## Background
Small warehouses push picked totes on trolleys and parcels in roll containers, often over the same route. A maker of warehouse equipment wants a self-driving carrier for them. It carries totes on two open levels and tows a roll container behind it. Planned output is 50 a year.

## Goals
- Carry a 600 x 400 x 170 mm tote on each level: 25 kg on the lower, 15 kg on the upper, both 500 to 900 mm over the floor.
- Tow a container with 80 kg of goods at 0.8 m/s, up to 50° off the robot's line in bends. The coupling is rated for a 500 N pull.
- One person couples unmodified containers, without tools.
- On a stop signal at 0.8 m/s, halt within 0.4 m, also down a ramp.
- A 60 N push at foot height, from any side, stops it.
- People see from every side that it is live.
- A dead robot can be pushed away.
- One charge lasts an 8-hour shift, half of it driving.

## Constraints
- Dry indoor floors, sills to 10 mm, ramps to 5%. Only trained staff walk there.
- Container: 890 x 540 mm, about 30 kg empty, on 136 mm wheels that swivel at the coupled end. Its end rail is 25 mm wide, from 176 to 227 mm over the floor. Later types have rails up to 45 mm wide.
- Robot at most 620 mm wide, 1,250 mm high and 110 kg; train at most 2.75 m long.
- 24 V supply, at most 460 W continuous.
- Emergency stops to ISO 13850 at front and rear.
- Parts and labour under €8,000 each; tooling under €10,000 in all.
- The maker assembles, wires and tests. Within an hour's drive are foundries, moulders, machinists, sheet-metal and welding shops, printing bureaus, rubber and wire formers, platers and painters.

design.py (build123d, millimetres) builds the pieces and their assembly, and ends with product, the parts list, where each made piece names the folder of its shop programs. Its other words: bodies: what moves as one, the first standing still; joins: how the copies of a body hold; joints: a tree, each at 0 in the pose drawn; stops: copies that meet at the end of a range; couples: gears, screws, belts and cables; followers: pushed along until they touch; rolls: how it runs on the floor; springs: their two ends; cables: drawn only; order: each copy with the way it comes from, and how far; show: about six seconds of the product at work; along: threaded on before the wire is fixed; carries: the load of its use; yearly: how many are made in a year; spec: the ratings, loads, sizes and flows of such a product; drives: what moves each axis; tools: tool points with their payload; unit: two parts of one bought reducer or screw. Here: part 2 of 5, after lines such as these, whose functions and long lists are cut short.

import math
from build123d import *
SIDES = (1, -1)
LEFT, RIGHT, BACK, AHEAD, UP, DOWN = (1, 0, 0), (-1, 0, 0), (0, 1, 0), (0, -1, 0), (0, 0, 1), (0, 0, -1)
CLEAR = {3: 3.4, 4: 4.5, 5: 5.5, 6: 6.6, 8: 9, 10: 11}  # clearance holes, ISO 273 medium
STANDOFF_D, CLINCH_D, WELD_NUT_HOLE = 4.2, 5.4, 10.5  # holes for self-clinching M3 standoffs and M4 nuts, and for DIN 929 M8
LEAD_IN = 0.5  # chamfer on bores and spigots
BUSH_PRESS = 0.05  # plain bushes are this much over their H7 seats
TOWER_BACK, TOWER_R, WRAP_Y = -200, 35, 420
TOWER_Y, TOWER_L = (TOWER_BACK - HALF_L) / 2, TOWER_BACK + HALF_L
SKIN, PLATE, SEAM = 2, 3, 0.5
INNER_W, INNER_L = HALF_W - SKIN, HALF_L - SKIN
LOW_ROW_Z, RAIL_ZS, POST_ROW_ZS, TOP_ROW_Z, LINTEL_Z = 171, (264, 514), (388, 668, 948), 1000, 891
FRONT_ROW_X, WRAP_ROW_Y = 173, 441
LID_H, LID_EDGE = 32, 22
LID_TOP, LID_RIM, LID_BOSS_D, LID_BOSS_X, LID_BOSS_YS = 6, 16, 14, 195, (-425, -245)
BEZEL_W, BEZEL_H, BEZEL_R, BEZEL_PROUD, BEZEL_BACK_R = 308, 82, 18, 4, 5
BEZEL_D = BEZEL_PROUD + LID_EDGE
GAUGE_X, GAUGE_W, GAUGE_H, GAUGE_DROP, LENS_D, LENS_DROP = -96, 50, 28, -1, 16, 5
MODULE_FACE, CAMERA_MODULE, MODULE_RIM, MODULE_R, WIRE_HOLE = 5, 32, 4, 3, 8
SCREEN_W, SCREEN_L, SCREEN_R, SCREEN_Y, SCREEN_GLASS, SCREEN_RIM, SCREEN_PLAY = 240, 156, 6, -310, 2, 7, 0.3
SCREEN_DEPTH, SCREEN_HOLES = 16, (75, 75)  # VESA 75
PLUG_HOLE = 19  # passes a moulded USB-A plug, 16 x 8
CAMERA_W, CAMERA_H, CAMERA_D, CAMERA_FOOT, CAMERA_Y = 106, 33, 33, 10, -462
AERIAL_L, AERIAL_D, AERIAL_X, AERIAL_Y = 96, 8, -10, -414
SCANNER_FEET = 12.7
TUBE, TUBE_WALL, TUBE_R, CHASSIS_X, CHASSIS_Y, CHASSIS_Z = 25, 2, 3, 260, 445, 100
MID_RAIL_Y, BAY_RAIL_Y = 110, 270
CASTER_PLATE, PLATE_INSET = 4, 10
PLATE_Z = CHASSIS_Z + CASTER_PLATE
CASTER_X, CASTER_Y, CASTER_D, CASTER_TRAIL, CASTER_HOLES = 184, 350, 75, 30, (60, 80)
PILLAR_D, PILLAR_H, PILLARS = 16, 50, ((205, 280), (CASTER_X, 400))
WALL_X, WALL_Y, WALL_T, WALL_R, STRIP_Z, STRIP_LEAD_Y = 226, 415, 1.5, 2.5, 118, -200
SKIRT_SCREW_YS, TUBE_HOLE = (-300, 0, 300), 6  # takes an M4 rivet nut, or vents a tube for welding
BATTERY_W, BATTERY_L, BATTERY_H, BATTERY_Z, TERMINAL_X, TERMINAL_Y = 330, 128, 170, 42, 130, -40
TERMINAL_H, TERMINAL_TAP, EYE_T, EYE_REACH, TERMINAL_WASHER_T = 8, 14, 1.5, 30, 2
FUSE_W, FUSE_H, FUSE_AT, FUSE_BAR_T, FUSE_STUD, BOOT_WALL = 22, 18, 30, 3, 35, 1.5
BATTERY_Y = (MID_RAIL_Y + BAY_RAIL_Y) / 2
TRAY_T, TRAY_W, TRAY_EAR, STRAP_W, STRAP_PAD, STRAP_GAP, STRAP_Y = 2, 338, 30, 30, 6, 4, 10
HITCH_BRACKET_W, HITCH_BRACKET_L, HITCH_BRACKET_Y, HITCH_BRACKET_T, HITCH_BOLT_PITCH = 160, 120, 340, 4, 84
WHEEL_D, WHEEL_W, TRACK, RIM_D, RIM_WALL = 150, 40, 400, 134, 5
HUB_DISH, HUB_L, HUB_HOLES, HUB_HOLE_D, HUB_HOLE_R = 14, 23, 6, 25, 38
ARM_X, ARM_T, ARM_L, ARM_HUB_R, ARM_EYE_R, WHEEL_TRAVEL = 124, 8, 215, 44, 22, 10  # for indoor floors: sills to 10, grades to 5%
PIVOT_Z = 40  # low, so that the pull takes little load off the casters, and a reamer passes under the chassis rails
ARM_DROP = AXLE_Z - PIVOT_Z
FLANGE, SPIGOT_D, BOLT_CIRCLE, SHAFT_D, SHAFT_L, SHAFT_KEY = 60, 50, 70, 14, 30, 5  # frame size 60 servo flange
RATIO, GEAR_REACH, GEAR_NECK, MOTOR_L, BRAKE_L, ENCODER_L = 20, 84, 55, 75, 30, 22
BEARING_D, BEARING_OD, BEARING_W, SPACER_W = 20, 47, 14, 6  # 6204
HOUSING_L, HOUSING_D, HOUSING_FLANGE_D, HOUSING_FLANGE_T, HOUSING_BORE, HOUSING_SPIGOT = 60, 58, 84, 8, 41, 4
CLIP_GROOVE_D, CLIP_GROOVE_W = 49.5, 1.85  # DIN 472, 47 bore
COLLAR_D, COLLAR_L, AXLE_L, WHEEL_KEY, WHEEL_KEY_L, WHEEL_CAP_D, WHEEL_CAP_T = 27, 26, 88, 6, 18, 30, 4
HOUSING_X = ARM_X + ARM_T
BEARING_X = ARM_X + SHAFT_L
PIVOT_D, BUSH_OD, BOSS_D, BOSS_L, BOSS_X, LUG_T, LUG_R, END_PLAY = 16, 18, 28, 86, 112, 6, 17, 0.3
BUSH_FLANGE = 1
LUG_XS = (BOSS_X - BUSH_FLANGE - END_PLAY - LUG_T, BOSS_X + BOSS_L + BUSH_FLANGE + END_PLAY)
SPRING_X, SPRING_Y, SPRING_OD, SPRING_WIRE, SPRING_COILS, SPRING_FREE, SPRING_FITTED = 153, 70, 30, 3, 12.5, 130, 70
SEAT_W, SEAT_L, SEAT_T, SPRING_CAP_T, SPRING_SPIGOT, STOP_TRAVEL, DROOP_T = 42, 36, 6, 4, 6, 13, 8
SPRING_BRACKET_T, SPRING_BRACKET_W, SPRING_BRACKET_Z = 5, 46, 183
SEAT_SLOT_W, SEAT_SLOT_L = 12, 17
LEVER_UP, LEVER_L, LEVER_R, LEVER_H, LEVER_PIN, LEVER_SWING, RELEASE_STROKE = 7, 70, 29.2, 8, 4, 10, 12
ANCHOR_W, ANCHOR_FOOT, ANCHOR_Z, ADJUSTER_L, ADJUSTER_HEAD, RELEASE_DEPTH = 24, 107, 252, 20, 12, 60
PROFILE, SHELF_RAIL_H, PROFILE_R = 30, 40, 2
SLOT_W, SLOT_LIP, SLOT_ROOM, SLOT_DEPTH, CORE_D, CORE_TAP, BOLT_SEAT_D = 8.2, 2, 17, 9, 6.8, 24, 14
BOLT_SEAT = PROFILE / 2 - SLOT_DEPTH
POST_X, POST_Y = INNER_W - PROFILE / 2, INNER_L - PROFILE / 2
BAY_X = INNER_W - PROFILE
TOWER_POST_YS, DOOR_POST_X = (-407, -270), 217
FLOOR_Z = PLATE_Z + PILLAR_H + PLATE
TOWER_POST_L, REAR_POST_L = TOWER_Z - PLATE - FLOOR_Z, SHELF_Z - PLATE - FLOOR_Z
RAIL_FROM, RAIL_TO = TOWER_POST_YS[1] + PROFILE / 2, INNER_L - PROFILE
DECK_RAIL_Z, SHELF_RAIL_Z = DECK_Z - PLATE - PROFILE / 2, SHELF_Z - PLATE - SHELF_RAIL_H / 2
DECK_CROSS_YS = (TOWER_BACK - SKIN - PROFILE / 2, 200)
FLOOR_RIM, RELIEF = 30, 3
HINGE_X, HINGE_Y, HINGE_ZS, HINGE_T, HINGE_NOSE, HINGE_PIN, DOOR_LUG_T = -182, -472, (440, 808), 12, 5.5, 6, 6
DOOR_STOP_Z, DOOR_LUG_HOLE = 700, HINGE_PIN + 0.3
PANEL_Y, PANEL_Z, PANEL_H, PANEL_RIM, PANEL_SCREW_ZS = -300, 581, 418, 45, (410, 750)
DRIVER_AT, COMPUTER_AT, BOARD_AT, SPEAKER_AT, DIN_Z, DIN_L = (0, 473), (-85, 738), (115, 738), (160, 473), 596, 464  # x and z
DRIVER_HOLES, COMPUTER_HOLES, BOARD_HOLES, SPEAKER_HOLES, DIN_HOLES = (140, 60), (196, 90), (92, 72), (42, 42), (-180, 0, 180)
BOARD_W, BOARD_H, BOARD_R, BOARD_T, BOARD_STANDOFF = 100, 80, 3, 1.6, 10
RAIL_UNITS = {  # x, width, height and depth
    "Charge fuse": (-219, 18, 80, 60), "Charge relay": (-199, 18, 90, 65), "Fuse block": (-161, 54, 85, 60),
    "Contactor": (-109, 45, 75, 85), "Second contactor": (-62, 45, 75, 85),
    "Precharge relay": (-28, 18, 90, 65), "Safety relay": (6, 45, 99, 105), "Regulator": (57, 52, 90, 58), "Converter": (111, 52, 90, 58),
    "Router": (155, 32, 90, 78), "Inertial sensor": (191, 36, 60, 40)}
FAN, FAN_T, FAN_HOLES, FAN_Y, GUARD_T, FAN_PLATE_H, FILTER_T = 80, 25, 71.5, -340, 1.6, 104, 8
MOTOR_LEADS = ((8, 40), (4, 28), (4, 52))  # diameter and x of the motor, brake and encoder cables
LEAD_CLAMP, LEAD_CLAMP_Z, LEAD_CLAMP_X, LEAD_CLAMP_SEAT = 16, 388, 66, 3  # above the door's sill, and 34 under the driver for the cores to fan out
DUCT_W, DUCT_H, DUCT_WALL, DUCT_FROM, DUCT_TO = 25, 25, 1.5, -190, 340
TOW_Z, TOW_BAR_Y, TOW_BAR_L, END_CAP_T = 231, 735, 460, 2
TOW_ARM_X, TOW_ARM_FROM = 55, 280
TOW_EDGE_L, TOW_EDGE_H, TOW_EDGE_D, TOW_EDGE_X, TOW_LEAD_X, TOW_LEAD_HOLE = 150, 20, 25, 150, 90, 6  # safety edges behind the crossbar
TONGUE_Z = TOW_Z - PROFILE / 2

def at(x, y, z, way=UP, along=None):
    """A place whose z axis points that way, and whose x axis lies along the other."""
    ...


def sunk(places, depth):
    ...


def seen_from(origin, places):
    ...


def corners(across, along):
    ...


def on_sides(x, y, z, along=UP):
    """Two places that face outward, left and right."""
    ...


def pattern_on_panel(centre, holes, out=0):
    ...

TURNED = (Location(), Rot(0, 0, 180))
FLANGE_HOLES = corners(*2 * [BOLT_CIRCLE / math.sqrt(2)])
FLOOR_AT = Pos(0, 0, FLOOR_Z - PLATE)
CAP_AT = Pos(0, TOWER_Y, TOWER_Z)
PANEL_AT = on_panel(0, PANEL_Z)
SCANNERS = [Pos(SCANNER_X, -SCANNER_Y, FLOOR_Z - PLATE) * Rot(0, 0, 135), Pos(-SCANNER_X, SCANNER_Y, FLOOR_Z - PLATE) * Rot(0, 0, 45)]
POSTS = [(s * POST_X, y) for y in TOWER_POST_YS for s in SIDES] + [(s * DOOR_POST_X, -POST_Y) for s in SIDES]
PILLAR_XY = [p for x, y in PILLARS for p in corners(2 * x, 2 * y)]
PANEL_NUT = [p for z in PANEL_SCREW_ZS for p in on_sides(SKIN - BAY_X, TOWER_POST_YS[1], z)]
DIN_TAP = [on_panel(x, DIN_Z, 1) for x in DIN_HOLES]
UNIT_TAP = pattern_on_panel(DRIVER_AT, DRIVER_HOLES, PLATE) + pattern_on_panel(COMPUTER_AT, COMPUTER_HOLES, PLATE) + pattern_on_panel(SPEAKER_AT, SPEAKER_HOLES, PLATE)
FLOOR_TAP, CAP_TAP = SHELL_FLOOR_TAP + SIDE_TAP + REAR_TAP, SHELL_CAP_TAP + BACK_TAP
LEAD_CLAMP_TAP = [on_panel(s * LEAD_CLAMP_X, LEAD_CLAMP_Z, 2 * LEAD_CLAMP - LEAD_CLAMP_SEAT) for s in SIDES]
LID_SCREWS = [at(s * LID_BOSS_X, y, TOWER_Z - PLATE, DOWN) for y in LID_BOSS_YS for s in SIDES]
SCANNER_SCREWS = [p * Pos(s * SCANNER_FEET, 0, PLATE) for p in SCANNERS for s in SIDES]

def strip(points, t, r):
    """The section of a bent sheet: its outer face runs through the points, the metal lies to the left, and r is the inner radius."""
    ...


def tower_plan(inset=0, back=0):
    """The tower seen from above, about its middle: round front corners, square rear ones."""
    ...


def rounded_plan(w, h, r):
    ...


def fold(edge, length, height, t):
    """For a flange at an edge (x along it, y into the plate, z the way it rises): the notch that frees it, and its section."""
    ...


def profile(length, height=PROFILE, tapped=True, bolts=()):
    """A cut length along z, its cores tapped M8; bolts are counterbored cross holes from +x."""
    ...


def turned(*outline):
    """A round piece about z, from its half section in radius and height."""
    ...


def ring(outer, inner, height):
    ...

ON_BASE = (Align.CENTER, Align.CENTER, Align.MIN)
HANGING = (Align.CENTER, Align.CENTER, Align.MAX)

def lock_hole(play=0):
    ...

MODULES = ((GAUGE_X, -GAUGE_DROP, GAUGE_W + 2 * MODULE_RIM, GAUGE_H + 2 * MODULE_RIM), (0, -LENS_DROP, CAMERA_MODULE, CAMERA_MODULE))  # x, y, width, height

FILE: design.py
# ---------------------------------------------------------------- bought units of the lid and the rear panel

def make_screen():
    with BuildPart() as part:
        with BuildSketch():
            RectangleRounded(SCREEN_W, SCREEN_L, SCREEN_R)
        extrude(amount=-SCREEN_GLASS)
        with BuildSketch():
            RectangleRounded(SCREEN_W - 2 * SCREEN_RIM - 1, SCREEN_L - 2 * SCREEN_RIM - 1, SCREEN_R)
        extrude(amount=-SCREEN_DEPTH)
        with Locations(*[at(u, v, -SCREEN_DEPTH, DOWN) for u, v in corners(*SCREEN_HOLES)]):
            Hole(2, 8)
    return part.part


def make_battery_gauge():
    with BuildPart() as part:
        with BuildSketch():
            RectangleRounded(*MODULES[0][2:], MODULE_R)
        extrude(amount=MODULE_FACE - BEZEL_D)
        with BuildSketch():
            RectangleRounded(GAUGE_W, GAUGE_H, 1.5)
        extrude(amount=MODULE_FACE)
        with Locations((0, 1, MODULE_FACE)):
            Box(GAUGE_W - 10, GAUGE_H - 12, 1, mode=Mode.SUBTRACT)
    return part.part


def make_front_camera():
    with BuildPart() as part:
        with BuildSketch():
            RectangleRounded(*MODULES[1][2:], MODULE_R)
        extrude(amount=MODULE_FACE - BEZEL_D)
        Cylinder(LENS_D / 2, MODULE_FACE, align=ON_BASE)
        with Locations((0, 0, MODULE_FACE)):
            Cone(3, LENS_D / 2 - 2, 2, align=HANGING, mode=Mode.SUBTRACT)
    return part.part


def make_top_camera():
    with BuildPart() as part:
        with BuildSketch():
            with Locations((0, 2)):
                RectangleRounded(76, 44, 6)
        extrude(amount=CAMERA_FOOT - 4)
        Cylinder(10, CAMERA_FOOT + 1, align=ON_BASE)
        with BuildSketch(Plane.XZ.offset(22)):
            with Locations((0, CAMERA_FOOT + CAMERA_H / 2)):
                RectangleRounded(CAMERA_W, CAMERA_H, 5)
        extrude(amount=-CAMERA_D)
        with Locations(at(0, -22, CAMERA_FOOT + CAMERA_H / 2, AHEAD, LEFT)):
            Cone(5, 12, 3, align=HANGING, mode=Mode.SUBTRACT)
            with Locations((-28, 0), (28, 0)):
                Hole(2.5, 1)
        Hole(3.175, 8)  # 1/4-20 tripod socket
    return part.part


def make_aerial():
    with BuildPart() as part:
        Cylinder(5, AERIAL_D + 1, align=ON_BASE)
        Cylinder(3.175, 10, align=HANGING)  # SMA, 1/4-36
        with BuildSketch(Plane.YZ):
            with Locations((0, AERIAL_D / 2 + 0.5)):
                Circle(AERIAL_D / 2)
        extrude(amount=-AERIAL_L)
        fillet(part.edges().sort_by(Axis.X)[0], 2)
    return part.part


NECK_D, NECK_L = 22, 14


def panel_head(d, height):
    """What shows of a 22 mm control, with the threaded neck that goes through the panel."""
    with BuildPart() as part:
        Cylinder(d / 2, height, align=ON_BASE)
        chamfer(part.edges().sort_by(Axis.Z)[-1], 1.5)
        Cylinder(NECK_D / 2, NECK_L, align=HANGING)
    return part.part


def make_stop_button():
    with BuildPart() as part:
        Cylinder(17, 7, align=ON_BASE)
        fillet(part.edges().sort_by(Axis.Z)[-1], 4)
        Cylinder(12, 6, align=HANGING)
    return part.part


def make_main_switch_knob():
    with BuildPart() as part:
        add(panel_head(44, 8))
        with BuildSketch(Plane.XY.offset(8)):
            SlotOverall(40, 10, rotation=90)
        extrude(amount=14)
    return part.part


def make_charge_socket():  # three sunk sleeves, for plus, minus and the pilot
    with BuildPart() as part:
        add(panel_head(32, 8))
        with Locations((0, 0, 8)):
            CounterBoreHole(9.5, 10, LEAD_IN, 10)
        with Locations((0, 0, -2)):
            Cylinder(8, 9, align=ON_BASE)
        with Locations((0, 0, 7)):
            with PolarLocations(4.5, 3):
                Hole(1.3, 12)
    return part.part


STEM_D, STEM_COLLAR, STEM_FOOT, GRIP_AT, WIRE_X = 8, 4, -36, 26, 4


def make_release_barrel():
    with BuildPart() as part:
        add(panel_head(30, 6))
        Cylinder(NECK_D / 2 - 1, RELEASE_DEPTH, align=HANGING)
        with Locations((0, 0, STEM_FOOT)):
            Cylinder(STEM_D / 2 + 3.1, STEM_COLLAR + RELEASE_STROKE, align=ON_BASE, mode=Mode.SUBTRACT)
            Cylinder(STEM_D / 2 + 0.05, GRIP_AT - STEM_FOOT, align=ON_BASE, mode=Mode.SUBTRACT)
            with Locations(*[(s * WIRE_X, 0) for s in SIDES]):
                Cylinder(1, RELEASE_DEPTH, align=HANGING, mode=Mode.SUBTRACT)
    return part.part


def make_release_handle():
    with BuildPart() as part:
        with BuildSketch(Plane.XY.offset(GRIP_AT)):
            SlotOverall(64, 16)
        extrude(amount=14)
        fillet(part.edges().filter_by(Plane.XY), 3)
        with Locations((0, 0, STEM_FOOT)):
            Cylinder(STEM_D / 2 + 3, STEM_COLLAR, align=ON_BASE)
            Cylinder(STEM_D / 2, GRIP_AT - STEM_FOOT, align=ON_BASE)
    return part.part


def contact_block(w, h, depth):
    """Screws onto a control's neck from behind the panel."""
    with BuildPart() as part:
        Cylinder(14.5, 6, align=HANGING)
        with Locations((0, 0, -6)):
            Box(w, h, depth - 6, align=HANGING)
        Hole(NECK_D / 2, NECK_L)
    return part.part


# ---------------------------------------------------------------- chassis

def chassis_tube(length, holes):
    with BuildPart() as part:
        with BuildSketch():
            RectangleRounded(TUBE, TUBE, TUBE_R)
            RectangleRounded(TUBE - 2 * TUBE_WALL, TUBE - 2 * TUBE_WALL, TUBE_R - TUBE_WALL, mode=Mode.SUBTRACT)
        extrude(amount=length / 2, both=True)
        with Locations(*holes):
            Hole(TUBE_HOLE / 2, TUBE_WALL + 1)
    return part.part


def make_chassis_rail():
    return chassis_tube(2 * CHASSIS_Y, [at(TUBE / 2, 0, y, LEFT) for y in SKIRT_SCREW_YS])


def make_chassis_cross_rail():
    return chassis_tube(2 * (CHASSIS_X - TUBE), [at(-TUBE / 2, 0, 0, RIGHT)])


def make_caster_plate():  # about the line of its two casters
    near, far = BAY_RAIL_Y - TUBE / 2 + PLATE_INSET - CASTER_Y, CHASSIS_Y - PLATE_INSET - CASTER_Y
    with BuildPart() as part:
        with BuildSketch():
            with Locations((0, near)):
                RectangleRounded(2 * (CHASSIS_X - PLATE_INSET), far - near, 5, align=(Align.CENTER, Align.MIN))
            RectangleRounded(HITCH_BRACKET_W - 30, 110, 20, mode=Mode.SUBTRACT)
            for s in SIDES:
                with Locations((s * (HITCH_BRACKET_W / 2 + 25), 0)):
                    SlotOverall(110, 28, rotation=90, mode=Mode.SUBTRACT)
                with Locations((s * CASTER_X, 0)):
                    Circle(20, mode=Mode.SUBTRACT)
            with Locations(*[(s * CASTER_X + u, v) for s in SIDES for u, v in corners(*CASTER_HOLES)]):
                Circle(CLEAR[8] / 2, mode=Mode.SUBTRACT)
        extrude(amount=CASTER_PLATE)
    return part.part


def make_pillar():
    r, tap = PILLAR_D / 2, PILLAR_H - CORE_TAP
    return turned((CORE_D / 2, 0), (r, 0), (r, PILLAR_H - 0.5), (r - 0.5, PILLAR_H), (4, PILLAR_H), (4, tap), (CORE_D / 2, tap))


def make_gap_wall():  # closes one side and one end of the lit gap, and carries the light strip
    with BuildPart() as part:
        extrude(strip([(-WALL_X, WALL_Y), (-WALL_X, -WALL_Y), (WALL_X - 2 * WALL_T, -WALL_Y)], WALL_T, WALL_R), PILLAR_H - 4, dir=UP)
        with Locations(at(-WALL_X, STRIP_LEAD_Y, STRIP_Z - PLATE_Z, RIGHT)):
            Hole(WIRE_HOLE / 2, WALL_T)
    return part.part


def make_pivot_lug():
    reach = BAY_RAIL_Y - TUBE / 2 - ARM_L
    with BuildPart() as part:
        with BuildSketch():
            Circle(LUG_R)
            with Locations((-reach, CHASSIS_Z - TUBE / 2 - PIVOT_Z)):
                Rectangle(LUG_T, TUBE - 2 * TUBE_R, align=(Align.MIN, Align.CENTER))
            make_hull()
            Circle(PIVOT_D / 2, mode=Mode.SUBTRACT)
        extrude(amount=LUG_T)
    return part.part


def make_spring_bracket():  # its origin is the top of the guide bolt's hole
    back = MID_RAIL_Y - TUBE / 2 - SPRING_Y
    with BuildPart() as part:
        section = strip([(back, CHASSIS_Z - TUBE + 5 - SPRING_BRACKET_Z), (back, 0), (-SEAT_L / 2, 0)], SPRING_BRACKET_T, SPRING_BRACKET_T)
        extrude(Plane.YZ * section, SPRING_BRACKET_W / 2, both=True)
        Hole(CLEAR[10] / 2, SPRING_BRACKET_T)
    return part.part


def make_hitch_bracket():
    x, height, t = HITCH_BRACKET_W / 2, TONGUE_Z - PLATE_Z, HITCH_BRACKET_T
    with BuildPart() as part:
        extrude(Plane.XZ * strip([(x, -height), (x, 0), (-x, 0), (-x, -height)], t, t), HITCH_BRACKET_L / 2, both=True)
        with Locations(*corners(2 * TOW_ARM_X, HITCH_BOLT_PITCH)):
            Hole(WELD_NUT_HOLE / 2, t)
        Hole(35, t)
        with Locations(*on_sides(x, 0, -height / 2)):
            Hole(28, t)
    return part.part


TRAY_L, TRAY_H = BAY_RAIL_Y - MID_RAIL_Y - TUBE, CHASSIS_Z - 5 - BATTERY_Z + TRAY_T
STRAP_SCREWS = [Pos(s * (TRAY_W + TRAY_EAR) / 2, BATTERY_Y + STRAP_Y, BATTERY_Z + TRAY_H) for s in SIDES]


def make_battery_tray():
    x, t, walls = TRAY_W / 2, TRAY_T, TRAY_W - 24
    ears = [(-x - TRAY_EAR, TRAY_H - t), (-x, TRAY_H - t), (-x, 0), (x, 0), (x, TRAY_H - t), (x + TRAY_EAR, TRAY_H - t)]
    with BuildPart() as part:
        extrude(Plane.XZ * strip(ears, t, t), TRAY_L / 2 - 2.5 * t, both=True)
        for turn in TURNED:
            extrude(fold(turn * Pos(0, -TRAY_L / 2), walls, TRAY_H, t)[1], walls / 2, both=True)
        with BuildSketch():
            with GridLocations(145, 0, 2, 1):
                RectangleRounded(115, 75, 15)
        extrude(amount=t, mode=Mode.SUBTRACT)
        with Locations(*[(p.position.X, STRAP_Y, TRAY_H) for p in STRAP_SCREWS]):
            Hole(CLEAR[6] / 2, t)
    return part.part


def make_battery_strap():
    x, t, top = TRAY_W / 2, TRAY_T, BATTERY_H + STRAP_GAP + 2 * TRAY_T - TRAY_H
    with BuildPart() as part:
        extrude(Plane.XZ * strip([(x + TRAY_EAR, t), (x, t), (x, top), (-x, top), (-x, t), (-x - TRAY_EAR, t)], t, t), STRAP_W / 2, both=True)
        with Locations(*[(p.position.X, 0, t) for p in STRAP_SCREWS]):
            Hole(CLEAR[6] / 2, t)
    return part.part


def make_strap_pad():  # the strap squeezes it by a third
    with BuildPart() as part:
        Box(BATTERY_W - 30, STRAP_W, STRAP_PAD, align=ON_BASE)
    return part.part


def make_battery():
    with BuildPart() as part:
        Box(BATTERY_W, BATTERY_L, BATTERY_H, align=ON_BASE)
        fillet(part.edges(), 5)
        with Locations(*[(s * TERMINAL_X, TERMINAL_Y, BATTERY_H) for s in SIDES]):
            Cylinder(9, TERMINAL_H, align=ON_BASE)
        with Locations(*[(s * TERMINAL_X, TERMINAL_Y, BATTERY_H + TERMINAL_H) for s in SIDES]):
            Hole(4, TERMINAL_TAP)
    return part.part


def cable_eye(hole):  # crimped ring terminal
    with BuildPart() as part:
        with BuildSketch():
            with Locations((7, 0)):
                SlotOverall(30, 16)
            Circle(hole / 2, mode=Mode.SUBTRACT)
        extrude(amount=EYE_T)
        with Locations(at(16, 0, 4, LEFT)):
            Cylinder(4, EYE_REACH - 16, align=ON_BASE)
    return part.part


def make_fuse_holder():  # a copper bar on the plus terminal; its stud is set in ceramic, so that all current goes through the fuse
    with BuildPart() as part:
        with BuildSketch():
            with Locations((0, -FUSE_AT / 2)):
                RectangleRounded(FUSE_W, FUSE_AT + FUSE_W, 3)
            Circle(4.2, mode=Mode.SUBTRACT)
        extrude(amount=FUSE_BAR_T)
        with Locations((0, -FUSE_AT)):
            Cylinder(10, TERMINAL_H, align=HANGING)
            Cylinder(4, FUSE_BAR_T + FUSE_STUD, align=ON_BASE)
    return part.part


def make_main_fuse():  # stands on the holder's bar
    with BuildPart() as part:
        Box(FUSE_W, FUSE_W, FUSE_H, align=ON_BASE)
        fillet(part.edges().filter_by(Axis.Z), 3)
        Hole(CLEAR[8] / 2)
    return part.part


def make_terminal_boot():  # about the tip of the holder's stud, which it grips; it covers bolt, bar, fuse and eye
    half, depth = FUSE_W / 2 + 1, FUSE_STUD + FUSE_BAR_T + TERMINAL_H - 1
    with BuildPart() as part:
        with BuildSketch() as room:
            Polygon((-half, -half), (EYE_REACH + 2, -half), (EYE_REACH + 2, half), (half, half), (half, FUSE_AT + half), (-half, FUSE_AT + half), align=None)
            fillet(room.vertices(), 3)
            offset(amount=BOOT_WALL)
        extrude(Pos(0, 0, BOOT_WALL) * room.sketch, depth + BOOT_WALL, dir=DOWN)
        extrude(offset(room.sketch, -BOOT_WALL, mode=Mode.PRIVATE), depth, dir=DOWN, mode=Mode.SUBTRACT)
        Cylinder(6, 5, align=HANGING)
        Cylinder(3.85, 5, align=HANGING, mode=Mode.SUBTRACT)
        with Locations(at(EYE_REACH + 2, 0, FUSE_H + 4 - FUSE_STUD, LEFT)):
            Hole(3.5, BOOT_WALL)
    return part.part


def make_caster_top():
    with BuildPart() as part:
        with BuildSketch():
            RectangleRounded(CASTER_HOLES[0] + 20, CASTER_HOLES[1] + 20, 8)
            with Locations(*corners(*CASTER_HOLES)):
                Circle(CLEAR[8] / 2, mode=Mode.SUBTRACT)
        extrude(amount=-PLATE)
        Cylinder(26, 9, align=HANGING)
        Cylinder(6, 19, align=HANGING)
        with Locations((0, 0, -16.2)):
            Cylinder(10, 3, align=HANGING)
    return part.part


def caster_fork(top, drop, trail, gap, crown_r, eye_r):
    """A pressed fork under its swivel race; the wheel's axle lies along x, drop below the mounting face."""
    with BuildPart() as part:
        with BuildSketch(Plane.YZ):
            with Locations((trail, -drop)):
                Circle(eye_r)
            with Locations((0, -top - 3)):
                Rectangle(1.4 * crown_r, 6)
            make_hull()
        extrude(amount=gap / 2 + 3, both=True)
        with Locations((0, 0, -top - 7)):
            Box(gap, 400, 400, align=HANGING, mode=Mode.SUBTRACT)
        with Locations((0, 0, -top)):
            Cylinder(crown_r, 7, align=HANGING)
        with Locations(at(0, trail, -drop, LEFT)):
            Cylinder(4, gap + 14)
            with Locations((0, 0, gap / 2 + 5), (0, 0, -gap / 2 - 5)):
                Cylinder(7, 4)
    return part.part


def make_caster_fork():
    with BuildPart() as part:
        add(caster_fork(9.1, CHASSIS_Z - CASTER_D / 2, CASTER_TRAIL, 30, 26, 11))
        Hole(6.05, 18)
    return part.part


def make_caster_wheel():
    with BuildPart() as part:
        Cylinder(CASTER_D / 2, 25)
        fillet(part.edges().filter_by(GeomType.CIRCLE), 4)
        Cylinder(9, 29.6)
        Hole(4.05)
    return part.part


# ---------------------------------------------------------------- drives

ARM_HOLES = ((-80, 30), (-125, 24), (-165, 18))  # place and diameter


def make_swing_arm():  # about the axle, x toward the rear
    reach, slope = math.hypot(ARM_L, ARM_DROP), Rot(0, 0, math.degrees(math.atan2(ARM_DROP, ARM_L)))
    lean = math.asin((ARM_HUB_R - ARM_EYE_R) / reach)
    u, v = -math.sin(lean), math.cos(lean)
    with BuildPart() as part:
        with BuildSketch():
            Circle(ARM_HUB_R)
            with Locations((-ARM_L, -ARM_DROP)):
                Circle(ARM_EYE_R)
            with Locations(slope):
                Polygon(*[(x + r * u, s * r * v) for x, r, s in ((0, ARM_HUB_R, -1), (0, ARM_HUB_R, 1), (-reach, ARM_EYE_R, 1), (-reach, ARM_EYE_R, -1))], align=None)
            tail = SPRING_Y + SEAT_L / 2
            Polygon((20, -34), (tail, -8), (tail, 14), (20, 34), align=None)
            Circle(SPIGOT_D / 2, mode=Mode.SUBTRACT)
            with Locations(*FLANGE_HOLES):
                Circle(CLEAR[5] / 2, mode=Mode.SUBTRACT)
            for x, d in (*ARM_HOLES, (-reach, BOSS_D + 0.2)):
                with Locations(slope * Pos(x, 0)):
                    Circle(d / 2, mode=Mode.SUBTRACT)
        extrude(amount=ARM_T)
    return part.part


def make_pivot_boss():
    r, bore = BOSS_D / 2, BUSH_OD / 2
    return turned((bore + 0.5, 0), (r - 0.5, 0), (r, 0.5), (r, BOSS_L - 0.5), (r - 0.5, BOSS_L), (bore + 0.5, BOSS_L), (bore, BOSS_L - 0.5), (bore, 0.5))


def flanged_bush(bore, outer, length):  # its flange stands on z = 0
    return turned((bore / 2, -length), (outer / 2 - 0.3, -length), (outer / 2, LEAD_IN - length), (outer / 2, 0), (outer / 2 + 3, 0),
                  (outer / 2 + 3, BUSH_FLANGE), (bore / 2, BUSH_FLANGE))


PIN_GRIP = LUG_XS[1] + LUG_T - LUG_XS[0] + 2 * END_PLAY
PIN_D, PIN_HEAD_D, PIN_HEAD_T, PIN_GROOVE_D, PIN_GROOVE_W, PIN_TIP = PIVOT_D - 0.05, 22, 4, 12, 1.35, 5  # groove for DIN 6799


def make_pivot_pin():
    r, head, groove, end = PIN_D / 2, PIN_HEAD_D / 2, PIN_GRIP + PIN_GROOVE_W, PIN_GRIP + PIN_TIP
    return turned((0, -PIN_HEAD_T), (head, -PIN_HEAD_T), (head, 0), (r, 0), (r, PIN_GRIP), (PIN_GROOVE_D / 2, PIN_GRIP), (PIN_GROOVE_D / 2, groove),
                  (r, groove), (r, end - 1), (r - 1, end), (0, end))


def make_spring_seat():
    with BuildPart() as part:
        with BuildSketch() as plan:
            Rectangle(SEAT_W, SEAT_L)
            fillet(plan.vertices().group_by(Axis.X)[-1], 10)
            SlotOverall(SEAT_SLOT_L, SEAT_SLOT_W, rotation=90, mode=Mode.SUBTRACT)
        extrude(amount=SEAT_T)
    return part.part


def make_suspension_spring():  # 3.35 N/mm and 201 N; with the drive's own weight 330 N on the wheel, which leaves the casters 240 N; drawn as its envelope
    return ring(SPRING_OD, SPRING_OD - 2 * SPRING_WIRE, SPRING_FITTED)


CAP_D, CAP_SPIGOT_D, CAP_BORE = SPRING_OD + 2, SPRING_OD - 2 * SPRING_WIRE - 0.6, 10.5


def make_spring_cap():
    spigot, bore = CAP_SPIGOT_D / 2, CAP_BORE / 2
    return turned((bore, -SPRING_SPIGOT), (spigot - 1, -SPRING_SPIGOT), (spigot, 1 - SPRING_SPIGOT), (spigot, 0), (CAP_D / 2, 0), (CAP_D / 2, SPRING_CAP_T), (bore, SPRING_CAP_T))


BUMP_D, BUMP_L, DROOP_D, STOP_BORE = 20, SPRING_FITTED - SPRING_SPIGOT - STOP_TRAVEL, 26, 9.5  # both stops grip the guide bolt


def make_bump_stop():
    return ring(BUMP_D, STOP_BORE, BUMP_L)


def make_droop_stop():
    return ring(DROOP_D, STOP_BORE, DROOP_T)


HOUSING_SPIGOT_D, SEAT_FROM = SPIGOT_D - 0.04, BEARING_X - HOUSING_X
GROOVE_FROM = SEAT_FROM + 2 * BEARING_W + SPACER_W


def make_bearing_housing():
    spigot, flange, body, seat, bore, groove = HOUSING_SPIGOT_D / 2, HOUSING_FLANGE_D / 2, HOUSING_D / 2, BEARING_OD / 2, HOUSING_BORE / 2, CLIP_GROOVE_D / 2
    with BuildPart() as part:
        add(turned((bore, -HOUSING_SPIGOT), (spigot - 0.5, -HOUSING_SPIGOT), (spigot, 0.5 - HOUSING_SPIGOT), (spigot, 0), (flange, 0), (flange, HOUSING_FLANGE_T),
                   (body, HOUSING_FLANGE_T), (body, HOUSING_L - 1), (body - 1, HOUSING_L), (seat + 0.5, HOUSING_L), (seat, HOUSING_L - 0.5),
                   (seat, GROOVE_FROM + CLIP_GROOVE_W), (groove, GROOVE_FROM + CLIP_GROOVE_W), (groove, GROOVE_FROM), (seat, GROOVE_FROM), (seat, SEAT_FROM), (bore, SEAT_FROM)))
        with Locations(*FLANGE_HOLES):
            Hole(CLEAR[5] / 2, HOUSING_FLANGE_T)
    return part.part


BEARING_SEAT_D, WHEEL_SEAT_D = BEARING_D + 0.01, BEARING_D - 0.02  # k6 and g6
WHEEL_SEAT_FROM = COLLAR_L + 2 * BEARING_W + SPACER_W + 1
KEY_AT, KEY_DEPTH, AXLE_BORE_L, AXLE_TAP, AXLE_DRILL, SHAFT_KEYWAY = 76, 3.5, 28, 20, 24, 9.3  # DIN 6885 keyways


def make_axle():
    collar, seat, wheel, bore = COLLAR_D / 2, BEARING_SEAT_D / 2, WHEEL_SEAT_D / 2, SHAFT_D / 2
    with BuildPart() as part:
        add(turned((0, AXLE_BORE_L), (bore, AXLE_BORE_L), (bore, 0.5), (bore + 0.5, 0), (collar - 0.5, 0), (collar, 0.5), (collar, COLLAR_L), (seat, COLLAR_L),
                   (seat, WHEEL_SEAT_FROM), (wheel, WHEEL_SEAT_FROM + 0.5), (wheel, AXLE_L - 1), (wheel - 1, AXLE_L), (4, AXLE_L), (4, AXLE_L - AXLE_TAP),
                   (CORE_D / 2, AXLE_L - AXLE_TAP), (CORE_D / 2, AXLE_L - AXLE_DRILL), (0, AXLE_L - AXLE_DRILL - 2)))
        Box(SHAFT_KEYWAY, SHAFT_KEY, COLLAR_L - 2, align=(Align.MIN, Align.CENTER, Align.MIN), mode=Mode.SUBTRACT)
        with BuildSketch(Plane.YZ.offset(BEARING_D / 2 - KEY_DEPTH)):
            with Locations((0, KEY_AT)):
                SlotOverall(WHEEL_KEY_L, WHEEL_KEY, rotation=90)
        extrude(amount=WHEEL_KEY, mode=Mode.SUBTRACT)
    return part.part


def make_wheel_key():  # DIN 6885 A
    with BuildPart() as part:
        with BuildSketch():
            SlotOverall(WHEEL_KEY_L, WHEEL_KEY)
        extrude(amount=WHEEL_KEY)
    return part.part


INNER_SPACER, OUTER_SPACER = (COLLAR_D, BEARING_D + 0.5), (BEARING_OD - 0.3, HOUSING_BORE)  # outside and bore


def make_inner_spacer():
    return ring(*INNER_SPACER, SPACER_W)


def make_outer_spacer():
    return ring(*OUTER_SPACER, SPACER_W)


def make_circlip():  # DIN 472
    with BuildPart() as part:
        add(ring(CLIP_GROOVE_D, 42, 1.75))
        Box(CLIP_GROOVE_D, 12, 4, align=(Align.MIN, Align.CENTER, Align.CENTER), mode=Mode.SUBTRACT)
    return part.part


HUB_KEYWAY = BEARING_D / 2 + 2.8  # DIN 6885


def make_wheel_hub():  # z = 0 is the face that meets the spacer
    rim, dish, bore, outside = RIM_D / 2, RIM_D / 2 - RIM_WALL, BEARING_D / 2, WHEEL_W - HUB_DISH
    with BuildPart() as part:
        add(turned((bore + 0.5, 0), (dish, 0), (dish, -HUB_DISH), (rim, -HUB_DISH), (rim, outside), (dish, outside), (dish, HUB_L), (bore, HUB_L), (bore, 0.5)))
        Box(HUB_KEYWAY, WHEEL_KEY, HUB_L, align=(Align.MIN, Align.CENTER, Align.MIN), mode=Mode.SUBTRACT)
        with PolarLocations(HUB_HOLE_R, HUB_HOLES, 30):
            Hole(HUB_HOLE_D / 2, HUB_L)
    return part.part


TYRE_EDGE, TYRE_CROWN = 2, 0.4

def make_tyre():
    r, half = WHEEL_D / 2, WHEEL_W / 2
    return turned((RIM_D / 2, -half), (r - TYRE_EDGE, -half), (r - TYRE_CROWN, TYRE_EDGE - half), (r, 0), (r - TYRE_CROWN, half - TYRE_EDGE), (r - TYRE_EDGE, half), (RIM_D / 2, half))


def make_wheel_cap():
    return ring(WHEEL_CAP_D, CLEAR[8], WHEEL_CAP_T)


GEAR_BORE, GEAR_FLANGE_T, MOTOR_FLANGE_T, SPIGOT_L, CARRIER_D, CARRIER_L, CARRIER_AT = 30, 10, 6, 3, 44, 20, -30


def keyed_shaft(play=0):
    with BuildSketch() as section:
        Circle((SHAFT_D + play) / 2)
        Rectangle(SHAFT_D / 2 + 2 + play, SHAFT_KEY + play, align=(Align.MIN, Align.CENTER))
    return section.sketch


def make_gearbox_case():  # output along z, motor toward +x
    with BuildPart() as part:
        Cylinder(SPIGOT_D / 2 - 0.01, SPIGOT_L, align=ON_BASE)
        chamfer(part.edges().sort_by(Axis.Z)[-1], LEAD_IN)
        Cylinder(FLANGE / 2 - 1, GEAR_REACH, align=HANGING)
        with Locations((0, 0, -GEAR_REACH)):
            Box(FLANGE, FLANGE, FLANGE)
        for face in (Location(), at(GEAR_NECK, 0, -GEAR_REACH, LEFT)):
            with BuildSketch(face):
                RectangleRounded(FLANGE, FLANGE, 4)
                with Locations(*FLANGE_HOLES):
                    Circle(2.5, mode=Mode.SUBTRACT)
            extrude(amount=-GEAR_FLANGE_T)
        with Locations(at(GEAR_NECK, 0, -GEAR_REACH, LEFT)):
            Cylinder(FLANGE / 2 - 2, GEAR_NECK, align=HANGING)
            CounterBoreHole(GEAR_BORE / 2 - 1, SPIGOT_D / 2, SPIGOT_L + 0.5, GEAR_NECK)
        Hole(GEAR_BORE / 2, GEAR_REACH + 20)
        with Locations((0, 0, CARRIER_AT)):
            Cylinder(CARRIER_D / 2 + 0.5, CARRIER_L + 0.2, mode=Mode.SUBTRACT)
    return part.part


def make_gearbox_output():
    with BuildPart() as part:
        with Locations((0, 0, SPIGOT_L - 0.5)):
            Cylinder(GEAR_BORE / 2 - 0.03, GEAR_REACH + 22.3, align=HANGING)
        with Locations((0, 0, CARRIER_AT)):
            Cylinder(CARRIER_D / 2, CARRIER_L)  # planet carrier
        Cylinder(SHAFT_D / 2 - 0.01, SHAFT_L, align=ON_BASE)
        chamfer(part.edges().sort_by(Axis.Z)[-1], LEAD_IN)
        extrude(Pos(0, 0, 7) * keyed_shaft(-0.02), 20)
    return part.part


def make_gearbox_input():  # under the motor's flange
    with BuildPart() as part:
        with Locations((0, 0, -SPIGOT_L - 1)):
            Cylinder(GEAR_BORE / 2 - 1.03, GEAR_NECK - GEAR_BORE / 2 - SPIGOT_L - 1.5, align=HANGING)
        extrude(keyed_shaft(), SHAFT_L, dir=DOWN, mode=Mode.SUBTRACT)
    return part.part


def make_motor_stator():
    with BuildPart() as part:
        Cylinder(SPIGOT_D / 2 - 0.01, SPIGOT_L, align=HANGING)
        chamfer(part.edges().sort_by(Axis.Z)[0], LEAD_IN)
        with BuildSketch():
            RectangleRounded(FLANGE, FLANGE, 4)
            with Locations(*FLANGE_HOLES):
                Circle(CLEAR[5] / 2, mode=Mode.SUBTRACT)
        extrude(amount=MOTOR_FLANGE_T)
        with BuildSketch():
            RegularPolygon(FLANGE / 2 - 1, 8, major_radius=False, rotation=22.5)
        extrude(amount=MOTOR_L)
        with Locations((0, -FLANGE / 2, MOTOR_L - 15)):
            Box(20, 16, 16)  # plug for phases and Hall sensors
        Hole(SHAFT_D / 2 + 0.03)
        with Locations((0, 0, MOTOR_L / 2)):
            Cylinder(17, MOTOR_L - 24, mode=Mode.SUBTRACT)
    return part.part


def make_motor_rotor():
    with BuildPart() as part:
        extrude(Pos(0, 0, -SPIGOT_L - 1) * keyed_shaft(-0.02), SHAFT_L - SPIGOT_L - 1, dir=DOWN)
        with Locations((0, 0, -SPIGOT_L - 1)):
            Cylinder(SHAFT_D / 2 - 0.01, MOTOR_L + SPIGOT_L + 1, align=ON_BASE)
        with Locations((0, 0, MOTOR_L / 2)):
            Cylinder(16.5, MOTOR_L - 24.4)
        Cylinder(4, MOTOR_L + BRAKE_L + ENCODER_L - 8, align=ON_BASE)
        with Locations((0, 0, MOTOR_L + 8)):
            Cylinder(22, 3)  # brake disc
        with Locations((0, 0, MOTOR_L + BRAKE_L + 8)):
            Cylinder(16, 1)  # code disc
    return part.part


def motor_tail(d, length, room_d, room_l):
    with BuildPart() as part:
        Cylinder(d / 2, length, align=ON_BASE)
        chamfer(part.edges().sort_by(Axis.Z)[-1], 1)
        with Locations((0, -d / 2, length - 8)):
            Box(12, 10, 10)
        with Locations((0, 0, 8)):
            Cylinder(room_d / 2, room_l, mode=Mode.SUBTRACT)
        Hole(4.5, length if room_l < 5 else length - 4)
    return part.part


BRAKE_D = FLANGE - 4


def make_motor_brake():
    with BuildPart() as part:
        add(motor_tail(BRAKE_D, BRAKE_L, 46, 3.6))
        with Locations(*[at(0, s * BRAKE_D / 2, LEVER_UP, (0, s, 0)) for s in SIDES]):
            Hole(LEVER_PIN / 2 + 0.03, LEVER_PIN)
    return part.part


def make_brake_lever():  # about its pins: a stirrup round the brake, whose spring returns it
    with BuildPart() as part:
        with BuildSketch():
            Circle(LEVER_R + 1.5)
            with Locations((-LEVER_PIN, 0)):
                Rectangle(LEVER_L, LEVER_L, align=(Align.MIN, Align.CENTER), mode=Mode.INTERSECT)
            with Locations(((LEVER_L + 4) / 2, 0)):
                SlotOverall(LEVER_L + 4, 8)
            Circle(LEVER_R, mode=Mode.SUBTRACT)
            with Locations((LEVER_L, 0)):
                Circle(1, mode=Mode.SUBTRACT)
        extrude(amount=LEVER_H / 2, both=True)
        with Locations(*[at(0, s * (LEVER_R + 1), 0, (0, s, 0)) for s in SIDES]):
            Cylinder(LEVER_PIN / 2, LEVER_R + LEVER_PIN + 0.8 - BRAKE_D / 2, align=HANGING)
    return part.part


ANCHOR_X = ARM_X - GEAR_REACH + LEVER_L


def make_cable_anchor():  # about its adjuster; welded to the swing arm, so that the suspension does not pull the cable
    leg = ARM_X - ANCHOR_X
    with BuildPart() as part:
        extrude(Plane.XZ * strip([(leg, ANCHOR_FOOT - ANCHOR_Z), (leg, 0), (-9, 0)], PLATE, PLATE), ANCHOR_W / 2, both=True)
        Hole(3, PLATE)
    return part.part


def make_cable_adjuster():
    half, top = ADJUSTER_L / 2, ADJUSTER_L / 2 + ADJUSTER_HEAD
    return turned((1.2, -half), (3, -half), (3, half), (4.5, half), (4.5, top), (2.6, top), (2.6, half + 2), (1.2, half + 2))


# ---------------------------------------------------------------- upper frame

FRAME_BOLT_ZS = (*RAIL_ZS, DECK_RAIL_Z, SHELF_RAIL_Z)


def make_tower_post():
    return profile(TOWER_POST_L, bolts=[z - FLOOR_Z for z in FRAME_BOLT_ZS])


def make_door_post():
    return profile(TOWER_POST_L, bolts=[LINTEL_Z - FLOOR_Z])


def make_rear_post():
    return profile(REAR_POST_L, bolts=[z - FLOOR_Z for z in FRAME_BOLT_ZS])


def make_side_rail():
    return profile(RAIL_TO - RAIL_FROM)


def make_deck_rail():
    return profile(RAIL_TO - RAIL_FROM, bolts=[y - RAIL_FROM for y in DECK_CROSS_YS])


def make_deck_cross_rail():
    return profile(2 * BAY_X)


def make_lintel():
    return profile(2 * DOOR_POST_X - PROFILE)


def make_shelf_rail():
    return profile(RAIL_TO - RAIL_FROM, SHELF_RAIL_H)


def make_shelf_end_rail():
    return profile(2 * BAY_X, SHELF_RAIL_H, tapped=False)


BRACKET, BRACKET_T, BRACKET_HOLE = 30, 5, 20


def make_corner_bracket():  # die-cast, series 30
    with BuildPart() as part:
        with BuildSketch(Plane.XZ):
            Polygon((0, 0), (0, -BRACKET), (BRACKET_T, -BRACKET), (BRACKET, -BRACKET_T), (BRACKET, 0), align=None)
        extrude(amount=13, both=True)
        with Locations((BRACKET_T, 0, -BRACKET_T)):
            Box(BRACKET, 20, BRACKET, align=(Align.MIN, Align.CENTER, Align.MAX), mode=Mode.SUBTRACT)
        with Locations(at(BRACKET_HOLE, 0, 0), at(0, 0, -BRACKET_HOLE, LEFT)):
            Hole(CLEAR[6] / 2, BRACKET_T)
    return part.part


def slot_nut(d):
    """Slides in an 8 mm slot along x, and stays where it is left: its spring ball bears on the slot's floor. z = 0 is the profile's face."""
    half = [(3.9, -0.6), (3.9, -SLOT_LIP), (8, -SLOT_LIP), (8, -5), (6, -7)]
    with BuildPart() as part:
        with BuildSketch(Plane.YZ.offset(6)):
            Polygon(*[(-u, v) for u, v in half], *half[::-1], align=None)
        extrude(amount=-16)
        with Locations((-6.5, 0, -SLOT_DEPTH)):
            Sphere(2.5, align=ON_BASE)
        Hole(d / 2, SLOT_DEPTH)
    return part.part


FLOOR_OPENING = (2 * WALL_X - 2, -250, 262)  # width, and from and to along y
FLOOR_FLANGES = ((-388, -289), (-251, 447))  # along each side, between the posts


def make_floor_tray():
    edges = [(at(s * INNER_W, (a + b) / 2, 0, UP, (0, s, 0)), b - a) for a, b in FLOOR_FLANGES for s in SIDES]
    edges += [(Pos(0, -INNER_L), 2 * DOOR_POST_X - PROFILE - 8), (at(0, INNER_L, 0, UP, RIGHT), 2 * BAY_X - 8)]
    width, start, end = FLOOR_OPENING
    with BuildPart() as part:
        with BuildSketch() as plan:
            Rectangle(2 * (INNER_W - SEAM), 2 * (INNER_L - SEAM))
            fillet(plan.vertices().group_by(Axis.Y)[-1], 3)
            fillet(plan.vertices().group_by(Axis.Y)[0], TOWER_R - SKIN)
            with Locations((0, start)):
                RectangleRounded(width, end - start, 15, align=(Align.CENTER, Align.MIN), mode=Mode.SUBTRACT)
            RectangleRounded(HITCH_BRACKET_W + 40, 2 * (WALL_Y - 5), 15, mode=Mode.SUBTRACT)
            with Locations(*POSTS, *[(s * POST_X, POST_Y) for s in SIDES], *PILLAR_XY):
                Circle(CLEAR[8] / 2, mode=Mode.SUBTRACT)
        extrude(amount=PLATE)
        for edge, length in edges:
            notch, section = fold(edge, length, FLOOR_RIM, PLATE)
            extrude(notch, PLATE, dir=UP, mode=Mode.SUBTRACT)
            extrude(section, length / 2, both=True)
        with Locations((0, -INNER_L, FLOOR_RIM)):  # the tongue for the screw under the door
            Box(40, PLATE, RAIL_ZS[0] + 12 - FLOOR_AT.position.Z - FLOOR_RIM, align=(Align.CENTER, Align.MIN, Align.MIN))
        with Locations(*seen_from(FLOOR_AT, sunk(FLOOR_TAP, SKIN))):
            Hole(CLINCH_D / 2, PLATE)
        with Locations(*seen_from(FLOOR_AT, SCANNER_SCREWS)):
            Hole(CLEAR[3] / 2, PLATE)
        with Locations(*seen_from(FLOOR_AT, [p * Pos(0, -SCANNER_FEET) for p in SCANNERS])):
            Hole(PLUG_HOLE / 2, PLATE)
    return part.part


def make_tower_cap():  # z = 0 is its top
    front, back = SKIN - TOWER_L / 2, TOWER_L / 2 - SKIN
    tabs = [(at(s * (FRONT_ROW_X + 5), front, 0, DOWN, RIGHT), 34) for s in SIDES]
    with BuildPart() as part:
        with BuildSketch():
            add(tower_plan(SKIN + SEAM, SKIN + SEAM))
            with Locations((0, front)):
                RectangleRounded(BEZEL_W + 2 * RELIEF + 1, 2 * (LID_EDGE + 6), 2, mode=Mode.SUBTRACT)
            with Locations((0, 4)):
                RectangleRounded(2 * LID_BOSS_X - 70, 200, 12, mode=Mode.SUBTRACT)
            with Locations(*[(x, y - TOWER_Y) for x, y in POSTS]):
                Circle(CLEAR[8] / 2, mode=Mode.SUBTRACT)
        extrude(amount=-PLATE)
        for edge, length in [*tabs, (at(0, back, 0, DOWN, LEFT), 2 * BAY_X - 8)]:
            notch, section = fold(edge, length, FLOOR_RIM, PLATE)
            extrude(notch, PLATE, dir=DOWN, mode=Mode.SUBTRACT)
            extrude(section, length / 2, both=True)
        with Locations(*seen_from(CAP_AT, sunk(CAP_TAP, SKIN))):
            Hole(CLINCH_D / 2, PLATE)
        with Locations(*seen_from(CAP_AT, LID_SCREWS)):
            Hole(CLEAR[4] / 2, PLATE)
    return part.part


# ---------------------------------------------------------------- door fittings

HINGE_REACH, HINGE_LEAF = -POST_Y + PROFILE / 2 - HINGE_Y, 10  # from the pin to the back of the post
HINGE_SCREW = -DOOR_POST_X - HINGE_X


def hinge_outline():
    with BuildSketch() as outline:
        Polygon((-HINGE_NOSE, 0), (HINGE_NOSE, 0), (HINGE_NOSE, HINGE_REACH + HINGE_LEAF), (HINGE_SCREW - 13, HINGE_REACH + HINGE_LEAF),
                (HINGE_SCREW - 13, HINGE_REACH), (-HINGE_NOSE, HINGE_REACH), align=None)
        fillet(outline.vertices().sort_by_distance((-HINGE_NOSE, HINGE_REACH))[0], 3.5)
        Circle(HINGE_NOSE)
    return outline.sketch


def make_hinge_arm():  # about its pin
    with BuildPart() as part:
        extrude(hinge_outline(), HINGE_T, dir=UP)
        Hole(HINGE_PIN / 2)
        with Locations(at(HINGE_SCREW, HINGE_REACH, HINGE_T / 2, BACK)):
            Hole(CLEAR[6] / 2, HINGE_LEAF)
    return part.part


def make_door_lug():  # about its pin
    with BuildPart() as part:
        with BuildSketch() as plan:
            with Locations((-7, -INNER_L - HINGE_Y)):
                Rectangle(36, 14, align=Align.MIN)
            fillet(plan.vertices().group_by(Axis.Y)[-1], 6)
            Circle(DOOR_LUG_HOLE / 2, mode=Mode.SUBTRACT)
        extrude(amount=DOOR_LUG_T)
    return part.part


def make_door_stop():  # about its screw, on the post's face
    nose = PLATE - PROFILE / 2
    with BuildPart() as part:
        extrude(strip([(-24, nose), (0, nose), (0, 12)], SKIN, SKIN), 12, both=True)
        with Locations(at(0, 0, 0, LEFT)):
            Hole(CLEAR[4] / 2, SKIN)
    return part.part


LOCK_GRIP = SKIN + PROFILE  # from the door's face to the back of the post


def make_lock_barrel():
    with BuildPart() as part:
        Cylinder(14, 4, align=ON_BASE)
        fillet(part.edges().sort_by(Axis.Z)[-1], 3)
        extrude(lock_hole(), LOCK_GRIP - 1, dir=DOWN)
        Hole(6.5)
    return part.part


def make_lock_plug():
    with BuildPart() as part:
        with Locations((0, 0, 4)):
            Cylinder(6.45, LOCK_GRIP + 4, align=HANGING)
            Box(2, 8, 12, mode=Mode.SUBTRACT)
        with Locations((0, 0, -LOCK_GRIP)):
            Box(7.9, 7.9, PLATE - 0.2, align=HANGING)
            Hole(2, 8)
    return part.part


def make_lock_cam():
    with BuildPart() as part:
        with BuildSketch():
            with Locations((18, 0)):
                SlotOverall(54, 18)
            Rectangle(8, 8, mode=Mode.SUBTRACT)
        extrude(amount=-PLATE)
    return part.part


# ---------------------------------------------------------------- electrics

def make_electronics_plate():  # x across, y up, z toward the door
    with BuildPart() as part:
        extrude(Plane.XZ * strip([(BAY_X, -PANEL_RIM), (BAY_X, 0), (-BAY_X, 0), (-BAY_X, -PANEL_RIM)], SKIN, SKIN), PANEL_H / 2, both=True)
        with Locations(*seen_from(PANEL_AT, PANEL_NUT)):
            Hole(CLEAR[4] / 2, SKIN)
        with Locations(*seen_from(PANEL_AT, DIN_TAP + UNIT_TAP + LEAD_CLAMP_TAP)):
            Hole(CLINCH_D / 2, 2 * LEAD_CLAMP)
        with Locations(*seen_from(PANEL_AT, pattern_on_panel(BOARD_AT, BOARD_HOLES))):
            Hole(STANDOFF_D / 2, SKIN)
    return part.part


FAN_BAY, FAN_BAY_Y, FAN_DUCT = TOWER_POST_YS[1] - TOWER_POST_YS[0] - PROFILE, sum(TOWER_POST_YS) / 2 - FAN_Y, SKIN + PROFILE - SEAM


def make_fan_plate():  # about the fan, x toward the rear; its flanges and two posts make a duct to the vent
    with BuildPart() as part:
        with BuildSketch():
            with Locations((FAN_BAY_Y, 0)):
                RectangleRounded(FAN_BAY + PROFILE + 24, FAN_PLATE_H, 5)
            Circle(FAN / 2 - 2, mode=Mode.SUBTRACT)
            with Locations(*corners(FAN_HOLES, FAN_HOLES)):
                Circle(CLINCH_D / 2, mode=Mode.SUBTRACT)
            with Locations(*[(y - FAN_Y, 0) for y in TOWER_POST_YS]):
                Circle(CLEAR[4] / 2, mode=Mode.SUBTRACT)
        extrude(amount=SKIN)
        for turn in TURNED:
            notch, section = fold(Pos(FAN_BAY_Y, 0) * turn * Pos(0, -FAN_PLATE_H / 2), FAN_BAY - 2 * SEAM, FAN_DUCT, SKIN)
            extrude(notch, SKIN, dir=UP, mode=Mode.SUBTRACT)
            extrude(section, FAN_BAY / 2 - SEAM, both=True)
    return part.part


def make_filter_mat():  # open-cell foam, squeezed between the fan plate's flanges; its ears tuck into the slots of both posts
    with BuildPart() as part:
        with BuildSketch():
            Rectangle(FAN_BAY - SEAM, FAN_PLATE_H - SKIN)
            Rectangle(FAN_BAY + 2 * SLOT_DEPTH, FAN)
        extrude(amount=FILTER_T / 2, both=True)
    return part.part


def make_fan_guard():
    with BuildPart() as part:
        with BuildSketch():
            for r in (37, 29, 21, 13):
                Circle(r + GUARD_T / 2)
                Circle(r - GUARD_T / 2, mode=Mode.SUBTRACT)
            for turn in (45, -45):
                Rectangle(FAN_HOLES * math.sqrt(2), GUARD_T, rotation=turn)
            with Locations(*corners(FAN_HOLES, FAN_HOLES)):
                Circle(4)
                Circle(CLEAR[4] / 2, mode=Mode.SUBTRACT)
        extrude(amount=GUARD_T)
    return part.part


def make_lead_clamp():  # two of them grip the drives' cables above their free loops
    with BuildPart() as part:
        Box(2 * LEAD_CLAMP_X + LEAD_CLAMP, LEAD_CLAMP, LEAD_CLAMP, align=ON_BASE)
        fillet(part.edges().filter_by(Axis.Z), 3)
        for d, x in MOTOR_LEADS:
            with Locations(*[at(s * x, 0, 0, BACK) for s in SIDES]):
                Hole(d / 2 - 0.1)
        with Locations(*[(s * LEAD_CLAMP_X, 0, LEAD_CLAMP) for s in SIDES]):
            CounterBoreHole(CLEAR[4] / 2, 4, LEAD_CLAMP_SEAT)
    return part.part


def make_fan():
    with BuildPart() as part:
        with BuildSketch():
            RectangleRounded(FAN, FAN, 4)
            Circle(FAN / 2 - 2, mode=Mode.SUBTRACT)
            with Locations(*corners(FAN_HOLES, FAN_HOLES)):
                Circle(CLEAR[4] / 2, mode=Mode.SUBTRACT)
            Circle(16)
        extrude(amount=-FAN_T)
        with PolarLocations(27, 7):
            with Locations((0, 0, -FAN_T / 2)):
                Box(23, 18, 1.2, rotation=(40, 0, 0))
    return part.part


def make_motion_board():
    with BuildPart() as part:
        with BuildSketch():
            RectangleRounded(BOARD_W, BOARD_H, BOARD_R)
            with Locations(*corners(*BOARD_HOLES)):
                Circle(1.6, mode=Mode.SUBTRACT)
        extrude(amount=BOARD_T)
    return part.part


def plate_unit(holes, w, h, depth, fins=0, terminals=0):
    """A cased unit on a foot with four holes, with cooling fins on its face and screw terminals along its lower edge."""
    with BuildPart() as part:
        with BuildSketch():
            RectangleRounded(max(holes[0] + 12, w), max(holes[1] + 12, h), 3)
            with Locations(*corners(*holes)):
                Circle(CLEAR[4] / 2, mode=Mode.SUBTRACT)
        extrude(amount=PLATE)
        with BuildSketch():
            RectangleRounded(w, h, 4)
        extrude(amount=depth)
        if fins:
            with Locations((0, 0, depth)):
                with GridLocations(w / (fins + 1), 0, fins, 1):
                    Box(w / (fins + 1) / 2, h, 14, mode=Mode.SUBTRACT)
        if terminals:
            with Locations((0, 9 - h / 2, depth)):
                with GridLocations(w / (terminals + 1), 0, terminals, 1):
                    Hole(4, 3)
    return part.part


def make_din_rail():  # top-hat rail 35 x 7.5, EN 60715
    with BuildPart() as part:
        extrude(Plane.YZ * strip([(-17.5, 6.5), (-13.5, 6.5), (-13.5, 0), (13.5, 0), (13.5, 6.5), (17.5, 6.5)], 1, 0.8), DIN_L / 2, both=True)
        with Locations(*[(x, 0) for x in DIN_HOLES]):
            Hole(CLEAR[4] / 2, 1)
    return part.part


def rail_unit(name):  # clips over both lips of the rail
    x, w, h, depth = RAIL_UNITS[name]
    with BuildPart() as part:
        with Locations((0, 0, 4)):
            Box(w, h, depth * 0.7, align=ON_BASE)
            Box(w, h * 0.55, depth, align=ON_BASE)
            Box(w, 33.8, 3.5, align=ON_BASE, mode=Mode.SUBTRACT)
        with Locations((0, 0, 6.5)):
            Box(w, 35, 1, align=ON_BASE, mode=Mode.SUBTRACT)
        with Locations((0, 0, 4 + depth * 0.7)):
            with GridLocations(11, h * 0.78, int(w // 11), 2):
                Hole(2.5, 3)
    return part.part


def make_cable_duct():  # open at the top, with finger slots
    with BuildPart() as part:
        Box(DUCT_W, DUCT_TO - DUCT_FROM, DUCT_H)
        with Locations((0, 0, DUCT_WALL)):
            Box(DUCT_W - 2 * DUCT_WALL, DUCT_TO - DUCT_FROM, DUCT_H, mode=Mode.SUBTRACT)
        with Locations((-DUCT_W / 2, 0, 5)):
            with GridLocations(0, 50, 1, 10):
                Box(4, 8, DUCT_H - 10, mode=Mode.SUBTRACT)
    return part.part


# ---------------------------------------------------------------- hitch

TOW_ARM_L = TOW_BAR_Y - PROFILE / 2 - TOW_ARM_FROM


def make_tow_arm():
    return profile(TOW_ARM_L, bolts=[HITCH_BRACKET_Y + s * HITCH_BOLT_PITCH / 2 - TOW_ARM_FROM for s in SIDES])


def make_tow_crossbar():
    with BuildPart() as part:
        add(profile(TOW_BAR_L, tapped=False, bolts=[TOW_BAR_L / 2 + s * TOW_ARM_X for s in SIDES]))
        with Locations(*[at(0, 0, TOW_BAR_L / 2 + s * TOW_LEAD_X, LEFT) for s in SIDES]):  # for the safety edges' leads
            Hole(TOW_LEAD_HOLE / 2)
    return part.part


def make_tow_safety_edge():  # it senses what the crossbar backs into, and what is caught between crossbar and jaw
    with BuildPart() as part:
        with BuildSketch(Plane.YZ) as section:
            Rectangle(TOW_EDGE_H, TOW_EDGE_D, align=(Align.CENTER, Align.MIN))
            fillet(section.vertices().group_by(Axis.Y)[-1], 8)
        extrude(amount=TOW_EDGE_L / 2, both=True)
    return part.part


def make_lead_sleeve():  # lines the hole through the crossbar's core
    r, bore, length = (TOW_LEAD_HOLE + BUSH_PRESS) / 2, 1.6, 2 * BOLT_SEAT
    return turned((bore, -length), (r - LEAD_IN, -length), (r, LEAD_IN - length), (r, 0), (r + 0.8, 0), (r + 0.8, 1), (bore, 1))


def make_end_cap():
    with BuildPart() as part:
        extrude(rounded_plan(PROFILE, PROFILE, PROFILE_R), END_CAP_T)
        chamfer(part.edges().group_by(Axis.Z)[-1], LEAD_IN)
        Cylinder(CORE_D / 2 + 0.04, 10, align=HANGING)
    return part.part
